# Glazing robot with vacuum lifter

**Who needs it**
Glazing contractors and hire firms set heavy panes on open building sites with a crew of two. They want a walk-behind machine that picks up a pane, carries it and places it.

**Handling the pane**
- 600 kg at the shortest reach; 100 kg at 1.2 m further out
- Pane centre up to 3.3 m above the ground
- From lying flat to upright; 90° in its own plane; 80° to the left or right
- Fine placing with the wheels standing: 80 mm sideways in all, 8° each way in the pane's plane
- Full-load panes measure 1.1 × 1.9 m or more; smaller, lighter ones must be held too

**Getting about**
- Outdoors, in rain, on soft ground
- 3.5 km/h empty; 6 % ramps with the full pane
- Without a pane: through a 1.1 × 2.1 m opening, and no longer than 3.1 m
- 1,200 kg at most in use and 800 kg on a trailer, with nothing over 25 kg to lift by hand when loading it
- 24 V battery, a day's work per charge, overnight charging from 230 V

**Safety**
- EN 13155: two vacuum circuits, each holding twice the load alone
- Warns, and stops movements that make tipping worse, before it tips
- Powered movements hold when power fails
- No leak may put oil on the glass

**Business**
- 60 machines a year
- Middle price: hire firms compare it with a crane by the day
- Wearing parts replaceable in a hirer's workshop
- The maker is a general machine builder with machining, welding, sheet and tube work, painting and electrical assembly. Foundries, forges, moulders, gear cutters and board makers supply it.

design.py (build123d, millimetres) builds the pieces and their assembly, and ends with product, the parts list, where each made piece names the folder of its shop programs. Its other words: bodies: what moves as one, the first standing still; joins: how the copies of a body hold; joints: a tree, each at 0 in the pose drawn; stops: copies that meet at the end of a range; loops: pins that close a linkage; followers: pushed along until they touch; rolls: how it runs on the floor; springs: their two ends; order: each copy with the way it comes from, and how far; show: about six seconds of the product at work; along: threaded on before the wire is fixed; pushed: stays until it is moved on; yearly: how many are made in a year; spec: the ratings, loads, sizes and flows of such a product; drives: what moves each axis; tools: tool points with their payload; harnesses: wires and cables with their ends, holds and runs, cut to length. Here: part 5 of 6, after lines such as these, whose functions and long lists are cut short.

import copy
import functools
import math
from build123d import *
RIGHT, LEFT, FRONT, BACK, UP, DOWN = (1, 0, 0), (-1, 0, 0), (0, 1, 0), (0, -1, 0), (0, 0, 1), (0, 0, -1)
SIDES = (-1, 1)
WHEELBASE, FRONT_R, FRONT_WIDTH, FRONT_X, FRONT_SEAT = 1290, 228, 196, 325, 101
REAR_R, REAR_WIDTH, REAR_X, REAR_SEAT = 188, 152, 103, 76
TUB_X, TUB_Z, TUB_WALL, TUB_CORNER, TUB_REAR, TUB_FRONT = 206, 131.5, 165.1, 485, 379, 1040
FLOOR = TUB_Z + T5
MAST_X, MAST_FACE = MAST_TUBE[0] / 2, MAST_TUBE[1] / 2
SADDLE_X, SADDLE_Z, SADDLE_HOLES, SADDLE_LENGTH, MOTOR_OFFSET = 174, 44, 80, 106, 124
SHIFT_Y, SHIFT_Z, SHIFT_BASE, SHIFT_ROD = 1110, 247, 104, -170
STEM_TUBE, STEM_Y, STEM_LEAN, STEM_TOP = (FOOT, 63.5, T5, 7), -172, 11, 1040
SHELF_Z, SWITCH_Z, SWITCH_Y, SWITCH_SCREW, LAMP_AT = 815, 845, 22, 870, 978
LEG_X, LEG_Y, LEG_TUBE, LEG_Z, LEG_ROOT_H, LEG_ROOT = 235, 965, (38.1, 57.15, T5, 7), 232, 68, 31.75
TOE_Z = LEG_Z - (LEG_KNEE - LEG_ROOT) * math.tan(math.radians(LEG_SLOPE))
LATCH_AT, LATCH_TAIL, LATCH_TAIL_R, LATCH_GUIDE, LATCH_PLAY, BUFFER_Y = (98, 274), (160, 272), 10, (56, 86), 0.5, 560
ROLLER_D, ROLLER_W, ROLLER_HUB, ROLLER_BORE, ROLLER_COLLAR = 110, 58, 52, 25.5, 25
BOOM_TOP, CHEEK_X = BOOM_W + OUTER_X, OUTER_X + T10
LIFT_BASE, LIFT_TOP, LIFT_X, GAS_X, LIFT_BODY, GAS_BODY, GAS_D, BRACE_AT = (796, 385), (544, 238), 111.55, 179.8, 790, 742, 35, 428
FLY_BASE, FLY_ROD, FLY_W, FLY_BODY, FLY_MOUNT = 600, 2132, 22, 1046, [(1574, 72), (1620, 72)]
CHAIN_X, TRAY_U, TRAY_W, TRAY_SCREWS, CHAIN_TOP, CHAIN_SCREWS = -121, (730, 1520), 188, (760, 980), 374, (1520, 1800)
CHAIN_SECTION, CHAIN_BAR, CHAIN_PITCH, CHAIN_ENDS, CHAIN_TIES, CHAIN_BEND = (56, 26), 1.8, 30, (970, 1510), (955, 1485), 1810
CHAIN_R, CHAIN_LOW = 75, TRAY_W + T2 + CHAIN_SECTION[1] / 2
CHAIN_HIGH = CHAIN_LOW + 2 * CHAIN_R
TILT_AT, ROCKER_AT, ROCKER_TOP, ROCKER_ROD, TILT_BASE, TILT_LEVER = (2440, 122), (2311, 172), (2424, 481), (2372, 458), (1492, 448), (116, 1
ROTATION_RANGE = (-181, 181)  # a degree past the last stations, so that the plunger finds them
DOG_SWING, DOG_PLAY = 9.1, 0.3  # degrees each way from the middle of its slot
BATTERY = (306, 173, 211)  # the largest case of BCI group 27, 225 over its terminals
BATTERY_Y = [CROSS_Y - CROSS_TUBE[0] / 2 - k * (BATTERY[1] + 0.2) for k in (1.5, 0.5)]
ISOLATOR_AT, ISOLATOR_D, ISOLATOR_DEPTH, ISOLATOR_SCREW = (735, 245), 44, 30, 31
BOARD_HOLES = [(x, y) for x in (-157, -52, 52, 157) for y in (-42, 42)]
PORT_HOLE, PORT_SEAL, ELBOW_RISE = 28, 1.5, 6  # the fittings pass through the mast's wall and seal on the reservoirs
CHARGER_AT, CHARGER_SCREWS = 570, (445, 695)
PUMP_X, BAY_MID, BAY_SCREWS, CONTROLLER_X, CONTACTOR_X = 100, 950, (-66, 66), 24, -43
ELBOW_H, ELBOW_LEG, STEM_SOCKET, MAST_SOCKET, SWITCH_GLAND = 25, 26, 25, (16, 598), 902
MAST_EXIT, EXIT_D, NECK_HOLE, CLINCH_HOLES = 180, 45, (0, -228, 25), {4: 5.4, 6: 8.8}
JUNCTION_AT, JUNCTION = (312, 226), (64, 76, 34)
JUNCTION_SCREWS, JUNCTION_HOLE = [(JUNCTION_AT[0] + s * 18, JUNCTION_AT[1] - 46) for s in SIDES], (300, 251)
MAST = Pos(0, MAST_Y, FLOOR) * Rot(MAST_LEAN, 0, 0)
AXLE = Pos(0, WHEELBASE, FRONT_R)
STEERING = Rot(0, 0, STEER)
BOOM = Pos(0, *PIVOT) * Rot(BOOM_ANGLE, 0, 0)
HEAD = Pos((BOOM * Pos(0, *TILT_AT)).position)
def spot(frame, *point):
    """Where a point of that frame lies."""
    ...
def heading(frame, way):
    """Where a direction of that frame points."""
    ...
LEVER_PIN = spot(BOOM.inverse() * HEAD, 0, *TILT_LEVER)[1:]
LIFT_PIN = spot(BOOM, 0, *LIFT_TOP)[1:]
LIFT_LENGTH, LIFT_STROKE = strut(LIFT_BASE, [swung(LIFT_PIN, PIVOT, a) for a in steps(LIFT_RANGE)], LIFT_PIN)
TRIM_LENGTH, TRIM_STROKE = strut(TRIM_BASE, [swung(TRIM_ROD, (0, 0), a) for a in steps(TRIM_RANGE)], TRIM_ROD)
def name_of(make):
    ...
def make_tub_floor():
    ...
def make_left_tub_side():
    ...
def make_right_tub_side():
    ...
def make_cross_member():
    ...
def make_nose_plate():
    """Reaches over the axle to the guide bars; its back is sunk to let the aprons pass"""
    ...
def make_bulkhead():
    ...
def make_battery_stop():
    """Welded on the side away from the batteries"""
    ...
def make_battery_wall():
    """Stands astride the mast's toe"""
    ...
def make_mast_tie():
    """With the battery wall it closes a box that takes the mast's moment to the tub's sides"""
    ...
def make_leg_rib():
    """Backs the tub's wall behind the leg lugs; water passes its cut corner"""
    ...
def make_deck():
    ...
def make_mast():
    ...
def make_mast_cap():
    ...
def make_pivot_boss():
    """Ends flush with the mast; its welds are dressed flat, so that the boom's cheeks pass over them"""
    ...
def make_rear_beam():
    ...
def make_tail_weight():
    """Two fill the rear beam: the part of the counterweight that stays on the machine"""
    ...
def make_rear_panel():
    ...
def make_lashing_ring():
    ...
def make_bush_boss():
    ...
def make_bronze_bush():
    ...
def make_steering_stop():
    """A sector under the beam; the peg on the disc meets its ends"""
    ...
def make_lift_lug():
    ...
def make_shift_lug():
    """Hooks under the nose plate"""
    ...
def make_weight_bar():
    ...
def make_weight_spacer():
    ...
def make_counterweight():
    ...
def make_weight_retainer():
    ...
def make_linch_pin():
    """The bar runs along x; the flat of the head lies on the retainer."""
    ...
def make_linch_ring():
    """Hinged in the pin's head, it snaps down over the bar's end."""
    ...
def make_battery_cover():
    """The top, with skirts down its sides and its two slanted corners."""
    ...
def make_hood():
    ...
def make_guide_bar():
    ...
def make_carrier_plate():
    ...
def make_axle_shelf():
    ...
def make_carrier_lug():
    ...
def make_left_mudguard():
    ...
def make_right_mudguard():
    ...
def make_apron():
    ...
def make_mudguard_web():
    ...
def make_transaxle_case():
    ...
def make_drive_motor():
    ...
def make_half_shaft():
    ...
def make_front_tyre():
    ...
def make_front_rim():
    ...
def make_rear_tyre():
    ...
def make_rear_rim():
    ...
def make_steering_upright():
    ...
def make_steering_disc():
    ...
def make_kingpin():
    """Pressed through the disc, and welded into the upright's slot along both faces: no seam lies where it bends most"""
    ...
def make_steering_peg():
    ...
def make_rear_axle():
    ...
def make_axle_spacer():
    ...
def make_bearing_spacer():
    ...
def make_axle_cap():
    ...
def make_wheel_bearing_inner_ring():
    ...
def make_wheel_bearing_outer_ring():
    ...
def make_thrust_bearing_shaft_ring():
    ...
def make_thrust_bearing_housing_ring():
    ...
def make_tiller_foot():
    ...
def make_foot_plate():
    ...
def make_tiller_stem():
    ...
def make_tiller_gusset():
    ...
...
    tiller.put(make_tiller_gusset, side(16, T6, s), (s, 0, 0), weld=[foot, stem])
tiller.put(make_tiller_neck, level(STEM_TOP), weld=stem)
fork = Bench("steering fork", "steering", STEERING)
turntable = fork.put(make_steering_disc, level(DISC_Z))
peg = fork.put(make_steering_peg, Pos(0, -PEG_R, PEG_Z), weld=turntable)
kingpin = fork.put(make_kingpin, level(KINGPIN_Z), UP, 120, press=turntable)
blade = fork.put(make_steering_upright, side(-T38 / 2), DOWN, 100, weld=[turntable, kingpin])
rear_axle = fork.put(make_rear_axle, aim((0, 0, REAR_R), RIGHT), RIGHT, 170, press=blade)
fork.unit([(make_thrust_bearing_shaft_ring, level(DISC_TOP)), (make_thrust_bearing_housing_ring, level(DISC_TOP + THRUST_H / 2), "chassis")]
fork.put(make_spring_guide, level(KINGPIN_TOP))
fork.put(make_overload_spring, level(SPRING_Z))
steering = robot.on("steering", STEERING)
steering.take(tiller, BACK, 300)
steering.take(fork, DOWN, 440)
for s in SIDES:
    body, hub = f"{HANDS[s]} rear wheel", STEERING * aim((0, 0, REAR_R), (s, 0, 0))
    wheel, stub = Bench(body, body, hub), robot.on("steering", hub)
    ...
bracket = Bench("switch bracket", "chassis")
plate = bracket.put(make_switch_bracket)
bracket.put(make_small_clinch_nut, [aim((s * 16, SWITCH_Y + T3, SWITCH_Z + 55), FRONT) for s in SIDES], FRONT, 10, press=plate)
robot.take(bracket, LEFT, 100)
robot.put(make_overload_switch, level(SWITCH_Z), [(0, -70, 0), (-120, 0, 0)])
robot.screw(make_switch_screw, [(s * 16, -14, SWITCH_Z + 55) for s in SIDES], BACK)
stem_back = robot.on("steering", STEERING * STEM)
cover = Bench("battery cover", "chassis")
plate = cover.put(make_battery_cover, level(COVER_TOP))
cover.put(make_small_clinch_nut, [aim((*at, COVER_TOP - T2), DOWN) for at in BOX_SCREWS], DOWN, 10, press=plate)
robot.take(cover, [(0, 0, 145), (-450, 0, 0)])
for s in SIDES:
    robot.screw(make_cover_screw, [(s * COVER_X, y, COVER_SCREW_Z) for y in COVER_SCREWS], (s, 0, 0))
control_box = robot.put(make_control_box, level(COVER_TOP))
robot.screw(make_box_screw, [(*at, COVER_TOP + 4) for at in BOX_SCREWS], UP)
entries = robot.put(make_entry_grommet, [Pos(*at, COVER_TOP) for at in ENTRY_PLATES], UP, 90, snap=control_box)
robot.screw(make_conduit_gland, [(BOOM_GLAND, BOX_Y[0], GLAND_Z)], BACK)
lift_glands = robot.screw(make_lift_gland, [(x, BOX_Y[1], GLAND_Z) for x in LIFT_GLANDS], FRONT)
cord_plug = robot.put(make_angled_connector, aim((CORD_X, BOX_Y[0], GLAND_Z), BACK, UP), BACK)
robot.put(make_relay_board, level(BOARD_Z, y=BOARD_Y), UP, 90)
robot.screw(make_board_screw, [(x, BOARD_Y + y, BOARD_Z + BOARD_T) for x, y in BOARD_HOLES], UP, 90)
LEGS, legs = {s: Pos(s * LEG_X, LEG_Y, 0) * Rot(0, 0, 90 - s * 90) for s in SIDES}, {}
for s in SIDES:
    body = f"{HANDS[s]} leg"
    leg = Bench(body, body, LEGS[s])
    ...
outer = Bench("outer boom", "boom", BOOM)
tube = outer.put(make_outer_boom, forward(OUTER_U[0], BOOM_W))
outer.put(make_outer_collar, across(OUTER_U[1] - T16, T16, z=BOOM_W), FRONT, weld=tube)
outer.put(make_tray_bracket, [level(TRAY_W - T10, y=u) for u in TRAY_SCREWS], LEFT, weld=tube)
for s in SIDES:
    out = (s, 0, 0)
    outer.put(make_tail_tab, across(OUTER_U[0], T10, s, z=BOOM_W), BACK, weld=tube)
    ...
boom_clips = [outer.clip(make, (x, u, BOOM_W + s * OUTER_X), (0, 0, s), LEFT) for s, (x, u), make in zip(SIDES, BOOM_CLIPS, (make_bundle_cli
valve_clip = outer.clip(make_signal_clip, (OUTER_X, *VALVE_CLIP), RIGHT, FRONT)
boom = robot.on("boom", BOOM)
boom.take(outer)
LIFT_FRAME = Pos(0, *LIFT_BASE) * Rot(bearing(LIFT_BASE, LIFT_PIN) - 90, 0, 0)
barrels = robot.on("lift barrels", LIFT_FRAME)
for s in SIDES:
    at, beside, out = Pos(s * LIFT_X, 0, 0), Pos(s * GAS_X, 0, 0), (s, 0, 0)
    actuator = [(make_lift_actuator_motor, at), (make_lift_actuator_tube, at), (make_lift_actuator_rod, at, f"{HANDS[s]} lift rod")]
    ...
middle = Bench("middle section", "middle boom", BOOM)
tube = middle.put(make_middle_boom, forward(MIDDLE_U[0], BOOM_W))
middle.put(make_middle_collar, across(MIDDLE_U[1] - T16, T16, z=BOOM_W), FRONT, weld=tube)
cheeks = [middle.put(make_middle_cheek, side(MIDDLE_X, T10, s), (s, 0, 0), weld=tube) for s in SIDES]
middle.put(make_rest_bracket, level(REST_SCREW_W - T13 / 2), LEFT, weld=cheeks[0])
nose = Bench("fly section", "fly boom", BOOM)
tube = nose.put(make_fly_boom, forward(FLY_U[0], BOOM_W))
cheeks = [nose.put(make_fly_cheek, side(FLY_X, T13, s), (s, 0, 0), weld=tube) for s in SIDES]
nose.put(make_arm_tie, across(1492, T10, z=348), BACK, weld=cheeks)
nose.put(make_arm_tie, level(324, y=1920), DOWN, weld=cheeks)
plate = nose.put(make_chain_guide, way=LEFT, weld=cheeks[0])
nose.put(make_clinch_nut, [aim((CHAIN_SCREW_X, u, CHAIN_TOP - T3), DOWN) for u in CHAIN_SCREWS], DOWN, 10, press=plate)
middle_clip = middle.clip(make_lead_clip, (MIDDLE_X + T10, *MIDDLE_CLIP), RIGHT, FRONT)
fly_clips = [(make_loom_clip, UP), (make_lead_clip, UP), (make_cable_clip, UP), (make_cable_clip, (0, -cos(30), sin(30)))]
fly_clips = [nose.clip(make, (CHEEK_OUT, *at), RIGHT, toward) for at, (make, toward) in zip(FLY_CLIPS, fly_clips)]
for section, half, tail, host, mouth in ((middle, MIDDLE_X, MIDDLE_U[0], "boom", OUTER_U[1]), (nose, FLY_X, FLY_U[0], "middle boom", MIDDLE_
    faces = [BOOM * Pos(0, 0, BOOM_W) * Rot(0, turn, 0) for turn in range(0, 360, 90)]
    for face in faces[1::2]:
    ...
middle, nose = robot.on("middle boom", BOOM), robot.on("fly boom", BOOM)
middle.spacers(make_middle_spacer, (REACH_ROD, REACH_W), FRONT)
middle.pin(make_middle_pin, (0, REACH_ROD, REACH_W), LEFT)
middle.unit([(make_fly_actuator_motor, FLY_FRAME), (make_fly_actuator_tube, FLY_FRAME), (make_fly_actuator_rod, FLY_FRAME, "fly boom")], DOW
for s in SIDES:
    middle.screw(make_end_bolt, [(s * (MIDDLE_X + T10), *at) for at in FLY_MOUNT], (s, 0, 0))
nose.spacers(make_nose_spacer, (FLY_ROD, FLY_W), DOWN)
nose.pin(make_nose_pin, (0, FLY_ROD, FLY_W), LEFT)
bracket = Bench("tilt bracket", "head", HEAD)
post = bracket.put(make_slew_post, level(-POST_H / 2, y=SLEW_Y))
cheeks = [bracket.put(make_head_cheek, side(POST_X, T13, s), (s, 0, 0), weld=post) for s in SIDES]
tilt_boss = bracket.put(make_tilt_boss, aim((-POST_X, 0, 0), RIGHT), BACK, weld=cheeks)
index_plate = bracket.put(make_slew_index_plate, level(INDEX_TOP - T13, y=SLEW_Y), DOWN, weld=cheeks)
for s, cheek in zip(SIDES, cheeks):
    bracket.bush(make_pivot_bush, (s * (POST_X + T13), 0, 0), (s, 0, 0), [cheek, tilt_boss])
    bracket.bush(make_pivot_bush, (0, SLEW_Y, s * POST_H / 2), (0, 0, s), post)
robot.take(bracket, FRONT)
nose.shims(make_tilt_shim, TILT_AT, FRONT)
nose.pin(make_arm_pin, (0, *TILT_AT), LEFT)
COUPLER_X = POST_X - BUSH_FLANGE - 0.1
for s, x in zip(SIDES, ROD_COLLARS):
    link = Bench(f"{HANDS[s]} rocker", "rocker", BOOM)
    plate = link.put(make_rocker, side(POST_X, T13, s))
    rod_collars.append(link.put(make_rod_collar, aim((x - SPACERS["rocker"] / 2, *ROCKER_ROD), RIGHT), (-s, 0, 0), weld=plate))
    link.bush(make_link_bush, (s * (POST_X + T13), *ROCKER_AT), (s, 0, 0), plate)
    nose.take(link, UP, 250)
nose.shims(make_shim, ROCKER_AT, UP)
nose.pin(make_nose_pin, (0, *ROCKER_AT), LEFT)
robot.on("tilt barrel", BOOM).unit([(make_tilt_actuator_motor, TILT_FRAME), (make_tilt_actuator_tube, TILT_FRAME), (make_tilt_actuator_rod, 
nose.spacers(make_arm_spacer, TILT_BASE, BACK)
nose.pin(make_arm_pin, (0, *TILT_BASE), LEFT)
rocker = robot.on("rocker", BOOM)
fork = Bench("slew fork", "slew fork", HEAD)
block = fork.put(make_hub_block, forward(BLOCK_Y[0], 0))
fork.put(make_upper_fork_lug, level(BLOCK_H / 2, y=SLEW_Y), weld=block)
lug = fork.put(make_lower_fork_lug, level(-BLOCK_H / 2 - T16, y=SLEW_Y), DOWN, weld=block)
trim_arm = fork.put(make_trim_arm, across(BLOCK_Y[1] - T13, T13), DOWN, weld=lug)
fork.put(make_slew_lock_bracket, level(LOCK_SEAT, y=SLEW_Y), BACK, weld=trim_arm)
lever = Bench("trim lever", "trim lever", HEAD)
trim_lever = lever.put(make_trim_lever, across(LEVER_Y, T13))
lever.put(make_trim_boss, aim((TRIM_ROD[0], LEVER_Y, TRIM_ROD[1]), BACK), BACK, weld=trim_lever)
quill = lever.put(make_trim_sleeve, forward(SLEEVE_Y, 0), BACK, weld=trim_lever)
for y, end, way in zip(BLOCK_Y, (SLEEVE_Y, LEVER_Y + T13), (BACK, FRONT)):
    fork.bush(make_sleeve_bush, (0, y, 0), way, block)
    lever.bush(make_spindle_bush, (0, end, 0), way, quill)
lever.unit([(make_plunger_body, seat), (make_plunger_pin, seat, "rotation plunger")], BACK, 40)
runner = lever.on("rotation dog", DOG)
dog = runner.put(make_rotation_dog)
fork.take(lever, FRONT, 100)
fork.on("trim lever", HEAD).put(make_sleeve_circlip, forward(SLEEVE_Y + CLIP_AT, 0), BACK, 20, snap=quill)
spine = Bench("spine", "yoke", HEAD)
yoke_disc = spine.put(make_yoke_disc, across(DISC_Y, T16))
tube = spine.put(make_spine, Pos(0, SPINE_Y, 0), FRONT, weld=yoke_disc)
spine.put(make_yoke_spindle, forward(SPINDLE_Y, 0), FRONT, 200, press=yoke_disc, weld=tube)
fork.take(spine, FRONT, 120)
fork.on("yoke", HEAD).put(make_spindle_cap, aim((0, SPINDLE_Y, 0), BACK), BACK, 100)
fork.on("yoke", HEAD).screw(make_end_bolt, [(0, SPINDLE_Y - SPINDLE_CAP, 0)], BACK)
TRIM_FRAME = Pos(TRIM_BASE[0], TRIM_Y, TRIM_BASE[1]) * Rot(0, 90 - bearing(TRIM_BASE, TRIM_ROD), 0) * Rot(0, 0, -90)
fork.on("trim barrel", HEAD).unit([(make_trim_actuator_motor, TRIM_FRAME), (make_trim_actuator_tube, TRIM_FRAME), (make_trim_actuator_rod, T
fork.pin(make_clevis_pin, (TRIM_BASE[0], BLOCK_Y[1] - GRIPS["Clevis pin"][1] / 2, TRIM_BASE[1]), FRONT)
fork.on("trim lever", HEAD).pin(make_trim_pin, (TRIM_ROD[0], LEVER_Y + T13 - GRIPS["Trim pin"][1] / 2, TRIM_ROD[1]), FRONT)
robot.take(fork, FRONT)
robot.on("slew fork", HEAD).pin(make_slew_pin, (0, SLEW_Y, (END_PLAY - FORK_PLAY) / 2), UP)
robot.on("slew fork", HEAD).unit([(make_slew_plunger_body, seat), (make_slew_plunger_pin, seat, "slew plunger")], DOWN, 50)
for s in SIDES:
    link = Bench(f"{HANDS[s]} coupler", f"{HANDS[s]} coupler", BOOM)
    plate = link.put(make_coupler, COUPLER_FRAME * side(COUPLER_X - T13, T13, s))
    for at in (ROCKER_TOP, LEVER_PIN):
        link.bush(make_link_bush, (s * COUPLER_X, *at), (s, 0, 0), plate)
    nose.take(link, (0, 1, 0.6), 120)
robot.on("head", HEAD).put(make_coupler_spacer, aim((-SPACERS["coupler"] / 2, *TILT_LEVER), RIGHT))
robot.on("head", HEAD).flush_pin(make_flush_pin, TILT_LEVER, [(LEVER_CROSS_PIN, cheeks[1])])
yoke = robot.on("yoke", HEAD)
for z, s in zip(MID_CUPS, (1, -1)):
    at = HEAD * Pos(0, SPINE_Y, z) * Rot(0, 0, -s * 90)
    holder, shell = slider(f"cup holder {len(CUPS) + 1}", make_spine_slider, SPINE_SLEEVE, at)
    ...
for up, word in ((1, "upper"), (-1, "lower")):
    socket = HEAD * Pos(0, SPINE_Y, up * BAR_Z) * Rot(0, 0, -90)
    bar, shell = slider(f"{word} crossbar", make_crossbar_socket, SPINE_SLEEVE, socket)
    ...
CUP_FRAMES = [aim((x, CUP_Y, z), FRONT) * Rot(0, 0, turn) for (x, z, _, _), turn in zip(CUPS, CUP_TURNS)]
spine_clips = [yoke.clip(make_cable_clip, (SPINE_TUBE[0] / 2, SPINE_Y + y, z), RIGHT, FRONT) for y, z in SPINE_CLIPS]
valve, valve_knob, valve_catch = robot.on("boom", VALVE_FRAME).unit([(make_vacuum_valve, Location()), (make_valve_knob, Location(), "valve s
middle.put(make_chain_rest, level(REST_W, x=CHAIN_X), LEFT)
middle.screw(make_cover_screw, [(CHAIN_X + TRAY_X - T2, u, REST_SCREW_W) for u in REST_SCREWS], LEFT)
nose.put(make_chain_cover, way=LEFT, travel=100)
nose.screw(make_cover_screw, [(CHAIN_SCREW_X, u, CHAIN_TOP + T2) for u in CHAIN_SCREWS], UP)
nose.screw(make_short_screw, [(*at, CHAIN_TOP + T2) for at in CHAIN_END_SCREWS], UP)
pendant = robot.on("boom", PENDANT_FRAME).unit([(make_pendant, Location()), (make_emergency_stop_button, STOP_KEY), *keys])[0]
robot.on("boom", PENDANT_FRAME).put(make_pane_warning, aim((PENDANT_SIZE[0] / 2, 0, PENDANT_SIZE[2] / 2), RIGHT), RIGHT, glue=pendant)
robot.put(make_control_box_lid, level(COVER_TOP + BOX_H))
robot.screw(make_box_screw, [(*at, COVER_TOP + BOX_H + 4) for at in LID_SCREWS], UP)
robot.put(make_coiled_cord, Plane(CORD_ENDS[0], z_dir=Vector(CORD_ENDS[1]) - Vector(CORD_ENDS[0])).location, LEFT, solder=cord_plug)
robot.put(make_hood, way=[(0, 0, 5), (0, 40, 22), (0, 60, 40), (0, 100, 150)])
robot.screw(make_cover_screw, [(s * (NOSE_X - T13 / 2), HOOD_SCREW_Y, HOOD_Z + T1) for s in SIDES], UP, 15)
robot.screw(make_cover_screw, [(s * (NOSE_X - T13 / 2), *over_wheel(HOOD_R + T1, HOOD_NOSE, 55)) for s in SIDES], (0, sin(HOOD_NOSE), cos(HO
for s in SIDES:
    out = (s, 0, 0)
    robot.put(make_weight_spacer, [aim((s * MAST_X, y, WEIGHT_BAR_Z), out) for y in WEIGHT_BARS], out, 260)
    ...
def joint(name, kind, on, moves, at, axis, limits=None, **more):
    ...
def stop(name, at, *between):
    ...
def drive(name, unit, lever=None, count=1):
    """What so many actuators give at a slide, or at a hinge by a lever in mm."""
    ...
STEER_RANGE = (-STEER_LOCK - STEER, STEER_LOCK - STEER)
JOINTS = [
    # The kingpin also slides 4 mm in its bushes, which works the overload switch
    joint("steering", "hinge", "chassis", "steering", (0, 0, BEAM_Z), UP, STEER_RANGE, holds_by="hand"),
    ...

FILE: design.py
LOOPS = [
    {"between": ["shift rod", "axle carrier"], "at": (SHIFT_ROD, SHIFT_Y, SHIFT_Z), "axis": FRONT},
    {"between": ["tilt rod", "rocker"], "at": spot(BOOM, 0, *ROCKER_ROD), "axis": RIGHT},
    {"between": ["trim rod", "trim lever"], "at": spot(HEAD * TRIM_FRAME, 0, 0, TRIM_LENGTH), "axis": BACK},
]
STOPS = [stop("steering", end, peg, steering_stop) for end in STEER_RANGE] + [stop("slew", end, trim_arm, index_plate) for end in (-90, 90)]
STOPS += [stop("rotation", end, dog, trim_lever) for end in ROTATION_RANGE] + [stop("rotation dog", end, dog, trim_lever) for end in (0, 2 * DOG_SWING)]
for s, hand in HANDS.items():
    leg = legs[s]
    JOINTS += [
        joint(f"{hand} front wheel", "hinge", "axle carrier", f"{hand} front wheel", spot(AXLE, s * FRONT_X, 0, 0), RIGHT),
        joint(f"{hand} rear wheel", "hinge", "steering", f"{hand} rear wheel", spot(STEERING, s * REAR_X, 0, REAR_R), heading(STEERING, RIGHT)),
        joint(f"{hand} leg", "hinge", "chassis", f"{hand} leg", spot(LEGS[s], 0, 0, LEG_Z), (0, 0, -s), (0, 90), after={f"{hand} latch": LATCH_LIFT}, holds_by=[leg["latch"], leg_lugs[s]]),
        joint(f"{hand} latch", "hinge", f"{hand} leg", f"{hand} latch", spot(LEGS[s], LATCH_AT[0], 0, LATCH_AT[1]), (0, s, 0), (0, LATCH_LIFT)),
        joint(f"{hand} roller", "hinge", f"{hand} leg", f"{hand} roller", spot(LEGS[s], LEG_END + ROLLER_HUB, 0, TOE_Z), RIGHT),
        joint(f"{hand} coupler", "hinge", "rocker", f"{hand} coupler", spot(BOOM, s * COUPLER_X, *ROCKER_TOP), RIGHT),
    ]
    LOOPS.append({"between": [f"{hand} coupler", "head"], "at": spot(BOOM, s * COUPLER_X, *LEVER_PIN), "axis": RIGHT})
    for rod, x, mouth in ((f"{hand} lift rod", s * LIFT_X, LIFT_BODY), (f"{hand} strut rod", s * GAS_X, GAS_BODY)):
        JOINTS.append(joint(rod, "slide", "lift barrels", rod, spot(LIFT_FRAME, x, 0, mouth), heading(LIFT_FRAME, UP), LIFT_STROKE))
        LOOPS.append({"between": [rod, "boom"], "at": (x, *LIFT_PIN), "axis": RIGHT})
    STOPS += [stop(f"{hand} leg", 0, leg["root"], leg_stops[s]), stop(f"{hand} leg", 90, leg["tube"], buffers[s])]
    STOPS += [stop(f"{hand} latch", end, leg["latch"], leg["tube"]) for end in (0, LATCH_LIFT)]

DRIVES = [
    # One motor drives both wheels through the differential: 100 A rated, 150 A at the controller's limit
    *[{"joint": f"{hand} front wheel", "by": ["Transaxle case-1", f"Half shaft-{k}"], "rated": 185, "peak": 277, "speed": 280, "brake": True} for k, hand in enumerate(HANDS.values(), 1)],
    drive("side shift", "Shift"),
    drive("lift", "Lift", 535, count=2),  # the lever runs from 594 at the bottom to 318 at the top, where the load's arm is shorter too
    drive("telescope", "Reach"),
    drive("fly", "Fly"),
    drive("tilt", "Tilt", 128),  # the least lever under an upright pane; it runs from 80 to 197 over the range
    drive("trim", "Trim", 170),
]


# ---------------------------------------------------------------- wiring and hoses

# Rails, all from two 12 V 100 Ah batteries in series, with the isolator in the negative lead, and fused at the main contactor:
#   TRACTION  125 A, switched: traction controller, which drives the 2000 W motor (100 A) and its brake (1 A) by the motor leads,
#             reads throttle, direction and belly switch by the tiller lead, and EMPTY by the chassis loom
#   +24M      80 A, switched (board feed, feed tail): relay board, which reverses the lift pair (22 A, lift leads), the shift actuator (6 A, chassis loom),
#             and the reach (22 A), tilt (11 A), fly (10 A) and trim (6 A) actuators (mast conduit, boom loom); lift, tilt, reach and fly together take 65 A
#   +24V      10 A, always on, with a return of its own: both vacuum pumps (2.5 A each)
#   +24C      5 A, always on; through 1 A as CONTROL: pendant, valve switches, overload switch, lamp and buzzer; through 2 A as TILLER_24V: tiller head
#   CHARGE    15 A: charger, whose return goes to the battery's own minus post, so that it charges with the isolator off
# The two 12 V lift motors lie in series: they push alike, and whatever opens the circuit of one stops both.
# An actuator that draws 1.1 to 1.2 times its full-load current stops them all, until the buttons are let go.
# The stop button opens RUN: the contactor drops out, and all brakes hold.
# With its catch home, the valve gives EMPTY at release, and HELD while the cups of both circuits are below -0.6 bar. With neither, and so as soon as
# the catch is pulled, lamp and buzzer warn, and the boom neither rises nor runs out.
# Without EMPTY the traction controller keeps its full current, but creeps at 1 km/h on ramps of 0.3 m/s2: from that speed the brake cannot tip the machine.
# The overload switch opens SAFE and warns likewise: the two telescopes draw in, and no other actuator runs.
# Box tail and feed tail part from the chassis under the hood, and the lift leads at their motors: the battery cover comes off with the control box shut.
SUPPLY_PINS, VALVE_PINS = ["+24V", "PUMP_RETURN", "+24C", "RUN"], ["CONTROL", "EMPTY", "HELD", "TILLER_24V"]
AUX_PINS = ["SHIFT_A", "SHIFT_B", "PUMP_A", "PUMP_RETURN", "PUMP_B", "PUMP_RETURN", "CONTROL", "ALARM", "ALARM", "SAFE", "GND", "CONTROL", "ALARM", "EMPTY"]
LIFT_PINS = ["LIFT_A", "LIFT_LINK", "LIFT_B"]
BOOM_PINS = [f"{axis}_{lead}" for axis in ("TRIM", "TILT", "FLY", "REACH") for lead in "AB"]

PENDANT_PINS = ["CONTROL", "RUN"] + [f"{axis}_{way}" for axis in ("SHIFT", "LIFT", "TRIM", "TILT", "FLY", "REACH") for way in ("IN", "OUT")]
TILLER_PINS = ["TILLER_24V", "GND", "THROTTLE", "FORWARD", "REVERSE", "BELLY", "KEY"]
# The two plug pairs of the box tail: for each of their pins, the board's plug and pin that it comes from, the wire, and its amps
BAY_WIRES = [("supply", 1, "1.5 mm2 orange", 5), ("supply", 2, "1.5 mm2 black", 5), ("supply", 3, "1.5 mm2 red", 0.8), ("supply", 4, "1.5 mm2 yellow", 0.3)]
BAY_WIRES += [("aux", 1, "1.5 mm2 brown", 6), ("aux", 2, "1.5 mm2 blue", 6)] + [("aux", k, "0.75 mm2 " + ("blue", "brown")[k % 2], 2.5) for k in range(3, 7)]
BAY_WIRES += [("aux", 14, "0.5 mm2 white", 0.01), ("vacuum", 4, "0.5 mm2 brown", 0.2)]
MAST_WIRES = [("aux", k, "0.5 mm2 grey", 0.1) for k in range(7, 14)] + [("vacuum", k, "0.5 mm2 violet", 0.1) for k in range(1, 4)]
BOARD_PINS = {"supply": SUPPLY_PINS, "aux": AUX_PINS, "vacuum": VALVE_PINS}
BAY_ENDS = {1: "contactor.1", 2: "contactor.2", 3: "contactor.3", 4: "contactor.4", 7: "left pump.1", 8: "left pump.2", 9: "right pump.1", 10: "right pump.2", 11: "controller.8", 12: "tiller cores.1"}
PAIRS, PAIR_AT = {"bay": (-58, {"by": "Deutsch 12", "keyed": "key A"}), "mast": (-18, {"by": "Deutsch 12", "keyed": "key B"}), "feed": (42, {"by": "SB50", "amps": 120})}, (925, 354)
MOTOR_PLUG = {"by": "Deutsch 2", "amps": 25, "mm2": 4}  # the DTP size
COLOURS = ["brown", "blue", "black", "grey", "white", "yellow", "green", "red"]

in_mast, in_boom, in_head, in_tiller = [functools.partial(spot, frame) for frame in (MAST, BOOM, HEAD, STEERING)]


def lead(on, by, at, out, frame=Location(), row=None, **more):
    return {"on": on, "by": by, "at": spot(frame, *at), "out": heading(frame, out), **({"row": heading(frame, row)} if row else {}), **more}


def motor_lead(name, size):
    return lead(name, "lead", (0, size["offset"], size["motor"] + GROMMET), UP, place_of(name))


def plug(ref, **more):
    return {"board": "Relay board-1", "ref": ref, "fitted_in_place": True, **more}


def pair(name, out, other):
    """One half of a plug pair under the hood."""
    x, kind = PAIRS[name]
    return {f"{name} plug": {**kind, "at": (x, *PAIR_AT), "out": out, "row": RIGHT, "mates": f"{other}.{name} plug"}}


def stripped(at, along):
    return {"by": "strip", "at": at, "along": along}


def place_of(name):
    piece, _, number = name.rpartition("-")
    return next(places for make, places in PLACES.items() if name_of(make) == piece)[int(number) - 1]


def hold(at, along, frame=Location(), **by):
    return {**by, "at": spot(frame, *at), "along": heading(frame, along)}


def clipped(name):
    return hold(clip_eye(CLIP_BORES[name.rpartition("-")[0]]), FRONT, place_of(name), by=name)


def sealed(name):
    return hold((0, 0, 12), UP, place_of(name), by=name)


def entry(k):
    return hold((0, 0, 2), UP, place_of(entries[k]), by=entries[k])


def cable(kind, d, start, end, nets, amps, first=(1, 1)):
    return {"kind": kind, "d": d, "from": start, "to": end, "cores": [[net, str(first[0] + k), str(first[1] + k), COLOURS[k], amps] for k, net in enumerate(nets)]}


def motor_cable(axis, start, end, amps, first=1):
    return cable("2x1.5 chain cable", 6.9, start, end, [axis + "_A", axis + "_B"], amps, (first, 1))


def hose(colour, start, end, d=10):
    return {"kind": f"{colour} PU hose", "d": d, "from": start, "to": end}


def post(number, s, out, rise=0):
    return lead(f"Battery-{number}", "ring M8", (s * TERMINAL_X, BATTERY_Y[2 - number] - TERMINAL_Y, FLOOR + BATTERY[2] + 4 + rise), out, row=UP)


def on_isolator(s):
    return lead("Battery isolator-1", "ring M8", (TUB_X - ISOLATOR_DEPTH, ISOLATOR_AT[0] + s * 11, ISOLATOR_AT[1]), UP, row=LEFT)


def on_contactor(by, y, **more):
    return lead("Main contactor-1", by, (CONTACTOR_X, BAY_MID + y, FLOOR + 70), UP, row=RIGHT, **more)


def on_controller(by, x, y, **more):
    return lead("Traction controller-1", by, (CONTROLLER_X + x, BAY_MID + y, FLOOR + 48), UP, row=RIGHT, **more)


def socket(number):
    return lead(f"Angled connector-{number}", "lead", (0, 0, -8), DOWN, place_of(f"Angled connector-{number}"), pitch=1)


def spout(name, by, rise=0):
    return lead(name, by, (ELBOW_LEG, 0, ELBOW_H + rise), RIGHT, place_of(name))


def junction(x, u, w, out, by="screw"):
    return lead("Junction box-1", by, (-CHEEK_X - x, u, w), out, BOOM, pitch=2)


def manifold(at, out, **more):
    return lead("Yoke manifold-1", "fitting", at, out, place_of("Yoke manifold-1"), **more)


def coupling(number, **more):
    at, out = CUP_COUPLINGS[number - 1]
    return manifold(Vector(at) + Vector(out) * COUPLING, out, **more)


def cup_hose(number, end):
    """Blue to the left and black to the right, whichever circuit feeds it."""
    return hose(f"circuit {CUP_CIRCUITS[number - 1]} {('black', 'blue')[number % 2]}", "manifold", end)


def cup(number):
    return lead(f"Suction cup plate-{number}", "fitting", Vector(CUP_PORT) + Vector(0, 9, 0), FRONT, HEAD * CUP_FRAMES[number - 1])


CIRCUITS, LAST_BOARD_SCREW = {-1: "blue", 1: "black"}, f"Board screw-{len(BOARD_HOLES)}"
HARNESSES = [
    {"name": "Battery link", "after": "Battery strap-1",
     "ends": {"plus": post(2, -1, RIGHT), "minus": post(1, 1, LEFT)},
     "runs": [["plus", 298, (0, 578, 364), "minus"]],
     "wires": [["LINK", "plus.1", "minus.1", "25 mm2 silicone black", 110]]},
    {"name": "Isolator lead", "after": "Battery strap-1",
     "ends": {"minus": post(2, 1, FRONT), "isolator": on_isolator(-1)},
     "runs": [["minus", 300, (165, 610, 366), "isolator"]],
     "wires": [["MINUS", "minus.1", "isolator.1", "25 mm2 silicone black", 110]]},
    {"name": "Battery leads", "after": "Battery strap-1",
     "ends": {"plus": post(1, -1, FRONT), "minus": on_isolator(1), "input": on_contactor("ferrule", -38, pitch=18)},
     "holds": {"pair": hold((-40, 815, 345), (0, 1, -0.4))},
     "runs": [["plus", 175, "pair"], ["minus", 340, (130, 745, 362), (20, 755, 356), "pair"], ["pair", 185, "input"]],
     "wires": [["BATTERY", "plus.1", "input.1", "25 mm2 silicone red", 110], ["GND", "minus.1", "input.2", "25 mm2 silicone black", 110]]},
    {"name": "Traction feed", "after": "Battery strap-1",
     "ends": {"output": on_contactor("ferrule", 38, pitch=18), "input": on_controller("ferrule", -18, 38, pitch=14)},
     "runs": [["output", 180, (-18, 988, 275), "input"]],
     "wires": [["TRACTION", "output.1", "input.1", "25 mm2 silicone red", 100], ["GND", "output.2", "input.2", "25 mm2 silicone black", 100]]},
    {"name": "Motor leads", "after": "Saddle bolt-1",
     "ends": {"output": on_controller("ferrule", 19, 10, pitch=9), "motor": lead("Drive motor-1", "lead", (43, MOTOR_OFFSET - 60, 48), BACK, AXLE)},
     "holds": {"clip": clipped(motor_clip)},
     "runs": [["output", 120, "clip", 395, (43, 1110, 350), (43, 1240, 310), "motor"]],
     "wires": [[net, f"output.{k}", f"motor.{k}", size, amps] for k, (net, size, amps) in enumerate(
         (("MOTOR_A", "25 mm2 silicone red", 100), ("MOTOR_B", "25 mm2 silicone black", 100), ("BRAKE_A", "0.75 mm2 flex brown", 1), ("BRAKE_B", "0.75 mm2 flex blue", 1)), 1)]},
    {"name": "Tiller lead", "after": "Neck screw-1",
     "ends": {"head": lead("Tiller head-1", "Micro-Fit 2x4", (0, -290, 1078), FRONT, STEERING, RIGHT, fitted_in_place=True), "socket": socket(2)},
     "runs": [["head", 365, in_tiller(0, NECK_HOLE[1], STEM_TOP), in_tiller(0, -172, 830), "socket"]],
     "cables": [cable("7x0.25 cable", 6, "head", "socket", TILLER_PINS, 0.2)]},
    {"name": "Tiller conduit", "after": "Neck screw-1",
     "ends": {"stem": spout("Angled connector-2", "mould"), "mast": spout("Angled connector-1", "mould")},
     "runs": [{"via": ["stem", 720, (16, -232, 700), (-20, -240, 650), (-70, -190, 668), (-72, 0, 698), "mast"], "cover": "conduit 14"}],
     "cables": [cable("7x0.25 robot cable", 6, "stem", "mast", TILLER_PINS, 0.2)]},
    {"name": "Board feed", "after": "Neck screw-1",
     "ends": {"contactor": on_contactor("ferrule", 19, pitch=18), **pair("feed", FRONT, "Feed tail")},
     "runs": [["contactor", 225, (-35, 975, 290), (15, 1000, 340), "feed plug"]],
     "wires": [["+24M", "contactor.1", "feed plug.1", "16 mm2 silicone red", 65], ["GND", "contactor.2", "feed plug.2", "16 mm2 silicone black", 65]]},
    {"name": "Feed tail", "after": LAST_BOARD_SCREW,
     "ends": {**pair("feed", BACK, "Board feed"), **{end: {"board": "Relay board-1", "ref": ref, "by": "ring M5", "out": UP} for end, ref in (("plus", "J8"), ("minus", "J9"))}},
     "holds": {"entry": entry(1)},
     "runs": [["feed plug", 275, (72, 800, 372), (82, 700, 374), "entry"], ["entry", 120, (98, 640, 475), "plus"], ["entry", 140, (110, 642, 480), "minus"]],
     "wires": [["+24M", "feed plug.1", "plus.1", "16 mm2 silicone red", 65], ["GND", "feed plug.2", "minus.1", "16 mm2 silicone black", 65]]},
    {"name": "Box tail", "after": LAST_BOARD_SCREW,
     "ends": {"supply": plug("J1"), "aux": plug("J2"), "vacuum": plug("J7"), **pair("bay", BACK, "Chassis loom"), **pair("mast", BACK, "Chassis loom")},
     "holds": {"entry": entry(0), "fork": hold((-32, 845, 364), FRONT)},
     "runs": [["supply", 130, (-108, 638, 478), "entry"], ["aux", 145, (-100, 630, 485), "entry"], ["vacuum", 100, (-92, 638, 468), "entry"],
              {"via": ["entry", 235, (-55, 695, 385), (-26, 765, 368), "fork"], "cover": "spiral"}, ["fork", 65, "bay plug"], ["fork", 60, "mast plug"]],
     "wires": [[BOARD_PINS[end][number - 1], f"{end}.{number}", f"{name} plug.{k}", size, amps]
               for name, rows in (("bay", BAY_WIRES), ("mast", MAST_WIRES)) for k, (end, number, size, amps) in enumerate(rows, 1)]},
    # The tiller socket comes with its lead, which is threaded down the mast before its plug goes on; lamp and buzzer are plugged, then screwed on
    {"name": "Chassis loom", "after": "Neck screw-1",
     "ends": {**pair("bay", FRONT, "Box tail"), **pair("mast", FRONT, "Box tail"), "tiller": socket(1),
              "tiller cores": stripped((CONTROLLER_X, BAY_MID - 38, 240), DOWN), "charger cores": stripped((12, 448, 378), FRONT), "minus": post(2, 1, BACK, 2.5),
              "contactor": on_contactor("Mega-Fit 2x3", -6, fitted_in_place=True), "controller": on_controller("Mini-Fit 2x4", 0, -38, fitted_in_place=True),
              "shift": motor_lead("Shift actuator motor-1", LIGHT),
              "switch": lead("Overload switch-1", "screw", (0, 4, SWITCH_Z + 90), UP, pitch=2),
              "lamp": lead("Warning lamp-1", "spade 2.8", (0, -MAST_FACE, LAMP_AT), FRONT, MAST, pitch=5),
              "buzzer": lead("Warning buzzer-1", "spade 2.8", (0, 0, 0), DOWN, place_of("Warning buzzer-1"), pitch=5),
              "valve": lead("Vacuum valve-1", "screw", VALVE_SOCKET, FRONT, place_of("Vacuum valve-1"), pitch=2, after="Valve screw-1"),
              "charger": lead("Charger-1", "lead", (0, MAST_FACE + 24, CHARGER_AT - 112), DOWN, MAST),
              **{f"{HANDS[s]} pump": lead(f"Vacuum pump-{k}", "lead", (s * PUMP_X, BAY_MID + 25, FLOOR + 56), UP) for k, s in enumerate(SIDES, 1)}},
     "holds": {"gland": sealed("Lead gland-1"), "side": sealed("Lead gland-2"), "tail": clipped(valve_clip) | {"after": "Valve screw-1"},
               "top": hold((0, -26, 800), UP, MAST), "middle": hold((0, 10, 520), UP, MAST), "rear": hold((0, 500, 380), FRONT),
               "box": hold((0, 765, 366), FRONT), "bay": clipped(trunk_clip), "bulkhead": clipped(shift_clip)},
     "runs": [["switch", 145, "gland", 145, "top"], ["lamp", 235, "top"], ["buzzer", 130, "top"], ["valve", 120, "tail", 370, (110, 90, 1100), "side", 155, "top"], ["top", 295, "middle"], ["tiller", 105, "middle"],
              ["middle", 560, in_mast(0, 10, 440), in_mast(0, -16, 230), in_mast(0, 29, 165), in_mast(0, 82, 180), "rear"], ["charger", 260, (0, 412, 420), "charger cores"], ["charger cores", 56, "rear"], ["charger cores", 155, (50, 470, 370), (95, 445, 365), "minus"],
              {"via": ["rear", 275, "box"], "cover": "tape"}, ["box", 115, "bay"],
              {"via": ["bay", 440, (-40, 815, 335), (-75, 935, 300), (-70, 1005, 315), "bay plug"], "cover": "ties"}, {"via": ["bay", 220, (0, 935, 300), (-10, 992, 322), "mast plug"], "cover": "ties"},
              ["bay", 160, "contactor"], ["bay", 115, "tiller cores"], ["tiller cores", 47, "controller"], ["bay", 235, "left pump"], ["bay", 235, "right pump"], ["bay", 270, (-62, 945, 262), (-92, 995, 232), "bulkhead", 275, (-108, 1065, 335), (-120, 1085, 250), "shift"]],
     "wires": [[BOARD_PINS[end][number - 1], f"bay plug.{k}", BAY_ENDS[k], size, amps] for k, (end, number, size, amps) in enumerate(BAY_WIRES, 1) if k in BAY_ENDS]
     + [[net, f"tiller cores.{k}", f"controller.{k}", "0.25 mm2 " + COLOURS[k - 1], 0.2] for k, net in enumerate(TILLER_PINS[1:], 2)]
     + [["CHARGE", "charger cores.1", "contactor.5", "2.5 mm2 brown", 12], ["MINUS", "charger cores.2", "minus.1", "2.5 mm2 blue", 12]],
     "cables": [motor_cable("SHIFT", "bay plug", "shift", 6, 5), cable("2x0.5 cable", 5, "mast plug", "lamp", AUX_PINS[6:8], 0.1),
                cable("3x0.5 grey cable", 5.4, "mast plug", "switch", AUX_PINS[8:11], 0.2, (3, 1)), cable("2x0.34 cable", 4.2, "mast plug", "buzzer", AUX_PINS[11:13], 0.1, (6, 1)),
                cable("3x0.5 robot cable", 5.4, "mast plug", "valve", VALVE_PINS[:3], 0.1, (8, 1)), cable("2x2.5 cable", 8.3, "charger", "charger cores", ["CHARGE", "MINUS"], 12),
                cable("7x0.25 screened cable", 6, "tiller", "tiller cores", TILLER_PINS, 0.2)]},
    {"name": "Pendant tail", "after": LAST_BOARD_SCREW,
     "ends": {"board": plug("J6"), "socket": socket(3)},
     "runs": [["board", 29, "socket"]],
     "wires": [[net, f"board.{k}", f"socket.{k}", "AWG26 " + COLOURS[k % 8], 0.5] for k, net in enumerate(PENDANT_PINS, 1)]},
    {"name": "Mast conduit", "after": "Junction box-1",
     "ends": {"board": plug("J5"), "reach": plug("J11"), "junction": junction(16, JUNCTION_AT[0] + JUNCTION[0] / 2, JUNCTION_AT[1] + 8, FRONT)},
     "holds": {"gland": sealed("Conduit gland-1"), "low": clipped(mast_clips[0]), "high": clipped(mast_clips[1])},
     "runs": [["board", 44, "gland"], ["reach", 85, "gland"],
              {"via": ["gland", 640, (95, 405, 470), (165, 470, 590), (110, 420, 690), "low", 335, in_mast(72, 86, 740), in_mast(30, 100, 820), "high", 675, in_boom(-50, 260, 20), in_boom(-84, 400, 85), in_boom(-86, 455, 190), "junction"], "cover": "conduit 14"}],
     "wires": [[net, f"board.{k}", f"junction.{k}", "1.5 mm2 silicone " + COLOURS[k - 1], RATINGS[net[:-2].capitalize()][2]] for k, net in enumerate(BOOM_PINS[:6], 1)]
     + [[net, f"reach.{k}", f"junction.{6 + k}", "4 mm2 silicone " + COLOURS[5 + k], RATINGS["Reach"][2]] for k, net in enumerate(BOOM_PINS[6:], 1)]},
    {"name": "Reach lead", "after": "Junction box-1",
     "ends": {"junction": junction(0, *JUNCTION_HOLE, RIGHT, "lead"), "motor": motor_lead("Reach actuator motor-1", STOUT) | MOTOR_PLUG},
     "runs": [["junction", 300, in_boom(-42, 325, 275), in_boom(-32, 345, 325), "motor"]],
     "cables": [cable("2x4 flex cable", 9.8, "junction", "motor", BOOM_PINS[6:], RATINGS["Reach"][2])]},

    {"name": "Boom loom", "after": "Chain cover-1",
     "ends": {"junction": junction(12, JUNCTION_AT[0], JUNCTION_AT[1] - JUNCTION[1] / 2, DOWN),
              **{CIRCUITS[s]: lead("Vacuum valve-1", "fitting", (s * VALVE_OUTLET[0], *VALVE_OUTLET[1:]), FRONT, place_of("Vacuum valve-1")) for s in SIDES},
              "fly": motor_lead("Fly actuator motor-1", HEAVY), "tilt": motor_lead("Tilt actuator motor-1", COMPACT), "trim": motor_lead("Trim actuator motor-1", LIGHT),
              "manifold": manifold((-MANIFOLD[0] / 2, 0, 30), LEFT, row=UP, pitch=20)},
     "holds": {"under": clipped(boom_clips[0]), "over": clipped(boom_clips[1]), "pair": hold((-45, 520, BOOM_TOP + 12), FRONT, BOOM),
               "tray": hold((CHAIN_X, 860, CHAIN_LOW), FRONT, BOOM),
               "fixed": hold((CHAIN_X, CHAIN_TIES[0], CHAIN_LOW - 1), FRONT, BOOM, tie="Chain tray-1"),
               "moving": hold((CHAIN_X, CHAIN_TIES[1], CHAIN_HIGH + 1), FRONT, BOOM, tie="Chain end bracket-1"),
               **{name: clipped(clip) for name, clip in zip(("arm", "fly loop", "shoulder", "nose"), fly_clips)},
               "branch": hold((68, 1610, 359), FRONT, BOOM), "middle": clipped(middle_clip),
               **{f"tie {k}": hold((0, u, FLY_W - HEAVY["tube"] / 2 - 4), FRONT, BOOM, by="tape", on="Fly actuator tube-1") for k, u in enumerate((1330, 1080), 1)}},
     "runs": [["blue", 693, in_boom(-46, -30, 240), in_boom(-38, 300, 239), "pair"], ["black", 723, in_boom(46, -30, 240), in_boom(44, 250, 240), "pair"], ["pair", 71, "over", 295, "tray"],
              ["junction", 235, in_boom(-82, 345, 120), "under", 440, in_boom(-85, 630, 135), in_boom(-112, 700, 200), "tray"], ["tray", 99, "fixed"],
              {"via": ["fixed", round(2 * CHAIN_BEND - sum(CHAIN_TIES) + math.pi * CHAIN_R), "moving"], "chain": True},
              {"via": ["moving", 430, in_boom(-100, 1400, 352), in_boom(-25, 1360, 350), in_boom(55, 1410, 354), "arm"], "cover": "spiral"}, ["arm", 66, "branch"],
              ["branch", 430, in_boom(66, 1775, 410), in_boom(40, 1885, 415), in_boom(5, 1880, 375), "tilt"],
              ["branch", 87, "fly loop", 515, in_boom(90, 1830, 280), "middle", 375, in_boom(72, 1520, 40), "tie 1", 251, "tie 2", 214, "fly"],
              ["branch", 355, "shoulder", 395, in_boom(66, 2130, 290), "nose"],
              ["nose", 1140, (70, 2270, 1400), (130, 2540, 1230), (200, 2700, 1480), "trim"],
              ["nose", 1270, (80, 2110, 1400), (80, 2250, 1200), (70, 2600, 1050), "manifold"]],
     "cables": [hose("circuit A blue", "blue", "manifold"), hose("circuit B black", "black", "manifold"),
                motor_cable("TRIM", "junction", "trim", 6), motor_cable("TILT", "junction", "tilt", 11, 3), motor_cable("FLY", "junction", "fly", 10, 5)]},
    # Each cup's hose is cut for its farthest station
    {"name": "Upper cup hoses",
     "ends": {"manifold": coupling(3, row=UP, pitch=14), "middle": cup(1), "left": cup(3), "right": cup(4)},
     "holds": {"low": clipped(spine_clips[0]), "high": clipped(spine_clips[1])},
     "runs": [["manifold", 458, "low", 250, "high"], ["high", 480, in_head(130, 325, 270), in_head(250, 370, 235), "middle"],
              ["high", 800, in_head(110, 350, 290), in_head(90, 310, 430), in_head(0, 275, 500), "left"], ["high", 645, in_head(110, 335, 270), in_head(290, 375, 430), "right"]],
     "cables": [cup_hose(1, "middle"), cup_hose(3, "left"), cup_hose(4, "right")]},
    {"name": "Middle cup hose",
     "ends": {"manifold": coupling(2), "cup": cup(2)},
     "runs": [["manifold", 318, "cup"]],
     "cables": [cup_hose(2, "cup")]},
    {"name": "Left cup hose",
     "ends": {"manifold": coupling(5), "cup": cup(5)},
     "runs": [["manifold", 640, in_head(215, 345, -580), in_head(130, 385, -630), in_head(-40, 405, -620), "cup"]],
     "cables": [cup_hose(5, "cup")]},
    {"name": "Right cup hose",
     "ends": {"manifold": coupling(6), "cup": cup(6)},
     "runs": [["manifold", 445, in_head(80, 322, -710), in_head(185, 360, -800), "cup"]],
     "cables": [cup_hose(6, "cup")]},
]
for k, (s, hand) in enumerate(HANDS.items(), 1):
    colour = CIRCUITS[s]
    HARNESSES += [
        {"name": f"Lift lead {hand}", "after": "Brace screw-1",
         "ends": {"board": plug(f"J{2 + k}"), "motor": motor_lead(f"Lift actuator motor-{k}", GEARED) | MOTOR_PLUG},
         "holds": {"gland": sealed(lift_glands[k - 1])},
         "runs": [["board", 63, "gland", 495, (s * 25, 770, 520), (s * 28, 808, 755), "motor"]],
         "cables": [cable("2x4 chain cable", 9.8, "board", "motor", LIFT_PINS[k - 1 : k + 1], RATINGS["Lift"][2])]},
        {"name": f"Pump hose {hand}", "after": "Battery strap-1",
         "ends": {"pump": lead(f"Water trap-{k}", "fitting", (0, 0, TRAP_H), UP, place_of(f"Water trap-{k}")), "tank": lead(f"Hose fitting-{k}", "fitting", (0, 0, FITTING_H), UP, place_of(f"Hose fitting-{k}"))},
         "runs": [["pump", 555, (s * 65, 830, 352), (s * 45, 730, 366), (s * 30, 560, 398), "tank"]],
         "cables": [hose(colour, "pump", "tank")]},
        {"name": f"Mast hose {hand}",
         "ends": {"tank": spout(f"Hose elbow-{k}", "fitting", ELBOW_RISE), "valve": lead("Vacuum valve-1", "fitting", (s * VALVE_INLET[0], *VALVE_INLET[1:]), DOWN, place_of("Vacuum valve-1"))},
         "runs": [["tank", 840, (s * 120, 372, 1144), (s * 128, 304, 1232), (s * 122, 180, 1255), (s * 100, 10, 1200), "valve"]],
         "cables": [hose(colour, "tank", "valve", 12)]},
    ]


def copies(make):
    return [place * make() for place in PLACES[make]]


if __name__ == "__main__":
    assembly = Compound(children=[
        *copies(make_tub_floor),  # Tub floor
        *copies(make_left_tub_side),  # Left tub side
        *copies(make_right_tub_side),  # Right tub side
        *copies(make_cross_member),  # Cross member
        *copies(make_nose_plate),  # Nose plate
        *copies(make_bulkhead),  # Bulkhead
        *copies(make_battery_stop),  # Battery stop
        *copies(make_battery_wall),  # Battery wall
        *copies(make_mast_tie),  # Mast tie
        *copies(make_leg_rib),  # Leg rib
        *copies(make_deck),  # Deck
        *copies(make_mast),  # Mast
        *copies(make_mast_cap),  # Mast cap
        *copies(make_pivot_boss),  # Pivot boss
        *copies(make_rear_beam),  # Rear beam
        *copies(make_tail_weight),  # Tail weight
        *copies(make_rear_panel),  # Rear panel
        *copies(make_lashing_ring),  # Lashing ring
        *copies(make_bush_boss),  # Bush boss
        *copies(make_bronze_bush),  # Bronze bush
        *copies(make_steering_stop),  # Steering stop
        *copies(make_lift_lug),  # Lift lug
        *copies(make_shift_lug),  # Shift lug
        *copies(make_weight_bar),  # Weight bar
        *copies(make_weight_spacer),  # Weight spacer
        *copies(make_counterweight),  # Counterweight
        *copies(make_weight_retainer),  # Weight retainer
        *copies(make_linch_pin),  # Linch pin
        *copies(make_linch_ring),  # Linch ring
        *copies(make_battery_cover),  # Battery cover
        *copies(make_hood),  # Hood
        *copies(make_guide_bar),  # Guide bar
        *copies(make_carrier_plate),  # Carrier plate
        *copies(make_axle_shelf),  # Axle shelf
        *copies(make_carrier_lug),  # Carrier lug
        *copies(make_left_mudguard),  # Left mudguard
        *copies(make_right_mudguard),  # Right mudguard
        *copies(make_apron),  # Apron
        *copies(make_mudguard_web),  # Mudguard web
        *copies(make_transaxle_case),  # Transaxle case
        *copies(make_drive_motor),  # Drive motor
        *copies(make_half_shaft),  # Half shaft
        *copies(make_front_tyre),  # Front tyre
        *copies(make_front_rim),  # Front rim
        *copies(make_rear_tyre),  # Rear tyre
        *copies(make_rear_rim),  # Rear rim
        *copies(make_steering_upright),  # Steering upright
        *copies(make_steering_disc),  # Steering disc
        *copies(make_kingpin),  # Kingpin
        *copies(make_steering_peg),  # Steering peg
        *copies(make_rear_axle),  # Rear axle
        *copies(make_axle_spacer),  # Axle spacer
        *copies(make_bearing_spacer),  # Bearing spacer
        *copies(make_axle_cap),  # Axle cap
        *copies(make_wheel_bearing_inner_ring),  # Wheel bearing inner ring
        *copies(make_wheel_bearing_outer_ring),  # Wheel bearing outer ring
        *copies(make_thrust_bearing_shaft_ring),  # Thrust bearing shaft ring
        *copies(make_thrust_bearing_housing_ring),  # Thrust bearing housing ring
        *copies(make_tiller_foot),  # Tiller foot
        *copies(make_foot_plate),  # Foot plate
        *copies(make_tiller_stem),  # Tiller stem
        *copies(make_tiller_gusset),  # Tiller gusset
        *copies(make_tiller_neck),  # Tiller neck
        *copies(make_tiller_cover),  # Tiller cover
        *copies(make_pendant_holder),  # Pendant holder
        *copies(make_tiller_head),  # Tiller head
        *copies(make_tiller_grip),  # Tiller grip
        *copies(make_throttle_butterfly),  # Throttle butterfly
        *copies(make_belly_switch),  # Belly switch
        *copies(make_tiller_keys),  # Tiller keys
        *copies(make_overload_shelf),  # Overload shelf
        *copies(make_shelf_gusset),  # Shelf gusset
        *copies(make_overload_spring),  # Overload spring
        *copies(make_spring_guide),  # Spring guide
        *copies(make_switch_bracket),  # Switch bracket
        *copies(make_overload_switch),  # Overload switch
        *copies(make_warning_lamp),  # Warning lamp
        *copies(make_warning_buzzer),  # Warning buzzer
        *copies(make_leg_lug),  # Leg lug
        *copies(make_leg_stop),  # Leg stop
        *copies(make_leg_root),  # Leg root
        *copies(make_leg_tube),  # Leg tube
        *copies(make_leg_toe),  # Leg toe
        *copies(make_leg_end),  # Leg end
        *copies(make_latch_ear),  # Latch ear
        *copies(make_latch_guide),  # Latch guide
        *copies(make_leg_latch),  # Leg latch
        *copies(make_latch_spring),  # Latch spring
        *copies(make_leg_roller),  # Leg roller
        *copies(make_roller_axle),  # Roller axle
        *copies(make_leg_buffer),  # Leg buffer
        *copies(make_outer_boom),  # Outer boom
        *copies(make_middle_boom),  # Middle boom
        *copies(make_fly_boom),  # Fly boom
        *copies(make_outer_collar),  # Outer collar
        *copies(make_middle_collar),  # Middle collar
        *copies(make_wide_wear_pad),  # Wide wear pad
        *copies(make_wear_pad),  # Wear pad
        *copies(make_wear_strip),  # Wear strip
        *copies(make_pad_keeper),  # Pad keeper
        *copies(make_wear_puck),  # Wear puck
        *copies(make_wide_pad_shim),  # Wide pad shim
        *copies(make_pad_shim),  # Pad shim
        *copies(make_strip_shim),  # Strip shim
        *copies(make_puck_shim),  # Puck shim
        *copies(make_boom_cheek),  # Boom cheek
        *copies(make_pivot_doubler),  # Pivot doubler
        *copies(make_lift_boss),  # Lift boss
        *copies(make_wing_front),  # Wing front
        *copies(make_wing_top),  # Wing top
        *copies(make_wing_lug),  # Wing lug
        *copies(make_cable_bridge),  # Cable bridge
        *copies(make_tail_tab),  # Tail tab
        *copies(make_tail_cover),  # Tail cover
        *copies(make_actuator_clamp),  # Actuator clamp
        *copies(make_tray_bracket),  # Tray bracket
        *copies(make_chain_rest),  # Chain rest
        *copies(make_rest_bracket),  # Rest bracket
        *copies(make_chain_tray),  # Chain tray
        *copies(make_middle_cheek),  # Middle cheek
        *copies(make_fly_cheek),  # Fly cheek
        *copies(make_arm_tie),  # Arm tie
        *copies(make_chain_guide),  # Chain guide
        *copies(make_chain_cover),  # Chain cover
        *copies(make_rocker),  # Rocker
        *copies(make_coupler),  # Coupler
        *copies(make_head_cheek),  # Head cheek
        *copies(make_tilt_boss),  # Tilt boss
        *copies(make_slew_post),  # Slew post
        *copies(make_slew_index_plate),  # Slew index plate
        *copies(make_upper_fork_lug),  # Upper fork lug
        *copies(make_lower_fork_lug),  # Lower fork lug
        *copies(make_slew_lock_bracket),  # Slew lock bracket
        *copies(make_hub_block),  # Hub block
        *copies(make_trim_arm),  # Trim arm
        *copies(make_trim_lever),  # Trim lever
        *copies(make_rotation_dog),  # Rotation dog

        *copies(make_trim_sleeve),  # Trim sleeve
        *copies(make_sleeve_circlip),  # Sleeve circlip
        *copies(make_yoke_spindle),  # Yoke spindle
        *copies(make_spindle_cap),  # Spindle cap
        *copies(make_yoke_disc),  # Yoke disc
        *copies(make_spine),  # Spine
        *copies(make_crossbar),  # Crossbar
        *copies(make_crossbar_socket),  # Crossbar socket
        *copies(make_spine_slider),  # Spine slider
        *copies(make_crossbar_slider),  # Crossbar slider
        *copies(make_spine_lock_pin),  # Spine lock pin
        *copies(make_bar_lock_pin),  # Bar lock pin
        *copies(make_clamp_boss),  # Clamp boss
        *copies(make_short_stalk),  # Short stalk
        *copies(make_long_stalk),  # Long stalk
        *copies(make_clamp_lever),  # Clamp lever
        *copies(make_suction_cup_plate),  # Suction cup plate
        *copies(make_suction_cup_seal),  # Suction cup seal
        *copies(make_yoke_manifold),  # Yoke manifold
        *copies(make_boom_pin),  # Boom pin
        *copies(make_slew_pin),  # Slew pin
        *copies(make_reach_pin),  # Reach pin
        *copies(make_middle_pin),  # Middle pin
        *copies(make_arm_pin),  # Arm pin
        *copies(make_lift_pin),  # Lift pin
        *copies(make_nose_pin),  # Nose pin
        *copies(make_leg_pin),  # Leg pin
        *copies(make_link_pin),  # Link pin
        *copies(make_clevis_pin),  # Clevis pin
        *copies(make_trim_pin),  # Trim pin
        *copies(make_flush_pin),  # Flush pin
        *copies(make_rod_pin),  # Rod pin
        *copies(make_rod_collar),  # Rod collar
        *copies(make_coupler_spacer),  # Coupler spacer
        *copies(make_nose_spacer),  # Nose spacer
        *copies(make_middle_spacer),  # Middle spacer
        *copies(make_arm_spacer),  # Arm spacer
        *copies(make_cheek_spacer),  # Cheek spacer
        *copies(make_trim_boss),  # Trim boss
        *copies(make_shim),  # Shim
        *copies(make_tilt_shim),  # Tilt shim
        *copies(make_pivot_shim),  # Pivot shim
        *copies(make_link_bush),  # Link bush
        *copies(make_pivot_bush),  # Pivot bush
        *copies(make_spindle_bush),  # Spindle bush
        *copies(make_sleeve_bush),  # Sleeve bush
        *copies(make_plunger_body),  # Plunger body
        *copies(make_plunger_pin),  # Plunger pin
        *copies(make_slew_plunger_body),  # Slew plunger body
        *copies(make_slew_plunger_pin),  # Slew plunger pin
        *copies(make_eye_nut),  # Eye nut
        *copies(make_lift_actuator_motor),  # Lift actuator motor
        *copies(make_lift_actuator_tube),  # Lift actuator tube
        *copies(make_lift_actuator_rod),  # Lift actuator rod
        *copies(make_reach_actuator_motor),  # Reach actuator motor
        *copies(make_reach_actuator_tube),  # Reach actuator tube
        *copies(make_reach_actuator_rod),  # Reach actuator rod
        *copies(make_fly_actuator_motor),  # Fly actuator motor
        *copies(make_fly_actuator_tube),  # Fly actuator tube
        *copies(make_fly_actuator_rod),  # Fly actuator rod
        *copies(make_tilt_actuator_motor),  # Tilt actuator motor
        *copies(make_tilt_actuator_tube),  # Tilt actuator tube
        *copies(make_tilt_actuator_rod),  # Tilt actuator rod
        *copies(make_shift_actuator_motor),  # Shift actuator motor
        *copies(make_shift_actuator_tube),  # Shift actuator tube
        *copies(make_shift_actuator_rod),  # Shift actuator rod
        *copies(make_trim_actuator_motor),  # Trim actuator motor
        *copies(make_trim_actuator_tube),  # Trim actuator tube
        *copies(make_trim_actuator_rod),  # Trim actuator rod
        *copies(make_gas_strut_cylinder),  # Gas strut cylinder
        *copies(make_gas_strut_rod),  # Gas strut rod
        *copies(make_brace_half),  # Brace half
        *copies(make_battery),  # Battery
        *copies(make_battery_pad),  # Battery pad
        *copies(make_battery_strap),  # Battery strap
        *copies(make_vacuum_pump),  # Vacuum pump
        *copies(make_water_trap),  # Water trap
        *copies(make_battery_isolator),  # Battery isolator
        *copies(make_traction_controller),  # Traction controller
        *copies(make_main_contactor),  # Main contactor
        *copies(make_charger),  # Charger
        *copies(make_control_box),  # Control box
        *copies(make_control_box_lid),  # Control box lid
        *copies(make_entry_grommet),  # Entry grommet
        *copies(make_relay_board),  # Relay board
        *copies(make_left_reservoir),  # Left reservoir
        *copies(make_right_reservoir),  # Right reservoir
        *copies(make_hose_fitting),  # Hose fitting
        *copies(make_port_seal),  # Port seal
        *copies(make_hose_elbow),  # Hose elbow
        *copies(make_angled_connector),  # Angled connector
        *copies(make_lead_gland),  # Lead gland
        *copies(make_lift_gland),  # Lift gland
        *copies(make_conduit_gland),  # Conduit gland
        *copies(make_mast_grommet),  # Mast grommet
        *copies(make_neck_grommet),  # Neck grommet
        *copies(make_signal_clip),  # Signal clip
        *copies(make_lead_clip),  # Lead clip
        *copies(make_bundle_clip),  # Bundle clip
        *copies(make_cable_clip),  # Cable clip
        *copies(make_loom_clip),  # Loom clip
        *copies(make_junction_box),  # Junction box
        *copies(make_energy_chain),  # Energy chain
        *copies(make_chain_end_bracket),  # Chain end bracket
        *copies(make_vacuum_valve),  # Vacuum valve
        *copies(make_valve_knob),  # Valve knob
        *copies(make_valve_catch),  # Valve catch
        *copies(make_pendant),  # Pendant
        *copies(make_pendant_button),  # Pendant button
        *copies(make_emergency_stop_button),  # Emergency stop button
        *copies(make_pane_warning),  # Pane warning
        *copies(make_coiled_cord),  # Coiled cord
        *copies(make_board_screw),  # Board screw
        *copies(make_short_screw),  # Short screw
        *copies(make_box_screw),  # Box screw
        *copies(make_switch_screw),  # Switch screw
        *copies(make_cover_screw),  # Cover screw
        *copies(make_clip_screw),  # Clip screw
        *copies(make_cross_pin),  # Cross pin
        *copies(make_pad_screw),  # Pad screw
        *copies(make_valve_screw),  # Valve screw
        *copies(make_plate_screw),  # Plate screw
        *copies(make_neck_screw),  # Neck screw
        *copies(make_latch_screw),  # Latch screw
        *copies(make_brace_screw),  # Brace screw
        *copies(make_set_screw),  # Set screw
        *copies(make_saddle_bolt),  # Saddle bolt
        *copies(make_wheel_bolt),  # Wheel bolt
        *copies(make_end_bolt),  # End bolt
        *copies(make_overload_bolt),  # Overload bolt
        *copies(make_guide_bar_bolt),  # Guide bar bolt
        *copies(make_cup_bolt),  # Cup bolt
        *copies(make_long_cup_bolt),  # Long cup bolt
        *copies(make_clevis_nut),  # Clevis nut
        *copies(make_pin_nut),  # Pin nut
        *copies(make_pivot_nut),  # Pivot nut
        *copies(make_stop_nut),  # Stop nut
        *copies(make_small_clinch_nut),  # Small clinch nut
        *copies(make_clinch_nut),  # Clinch nut
        *copies(make_cover_washer),  # Cover washer
        *copies(make_clevis_washer),  # Clevis washer
        *copies(make_dog_washer),  # Dog washer
        *copies(make_pin_washer),  # Pin washer
        *copies(make_pivot_washer),  # Pivot washer
        *copies(make_steering_dowel),  # Steering dowel
    ])
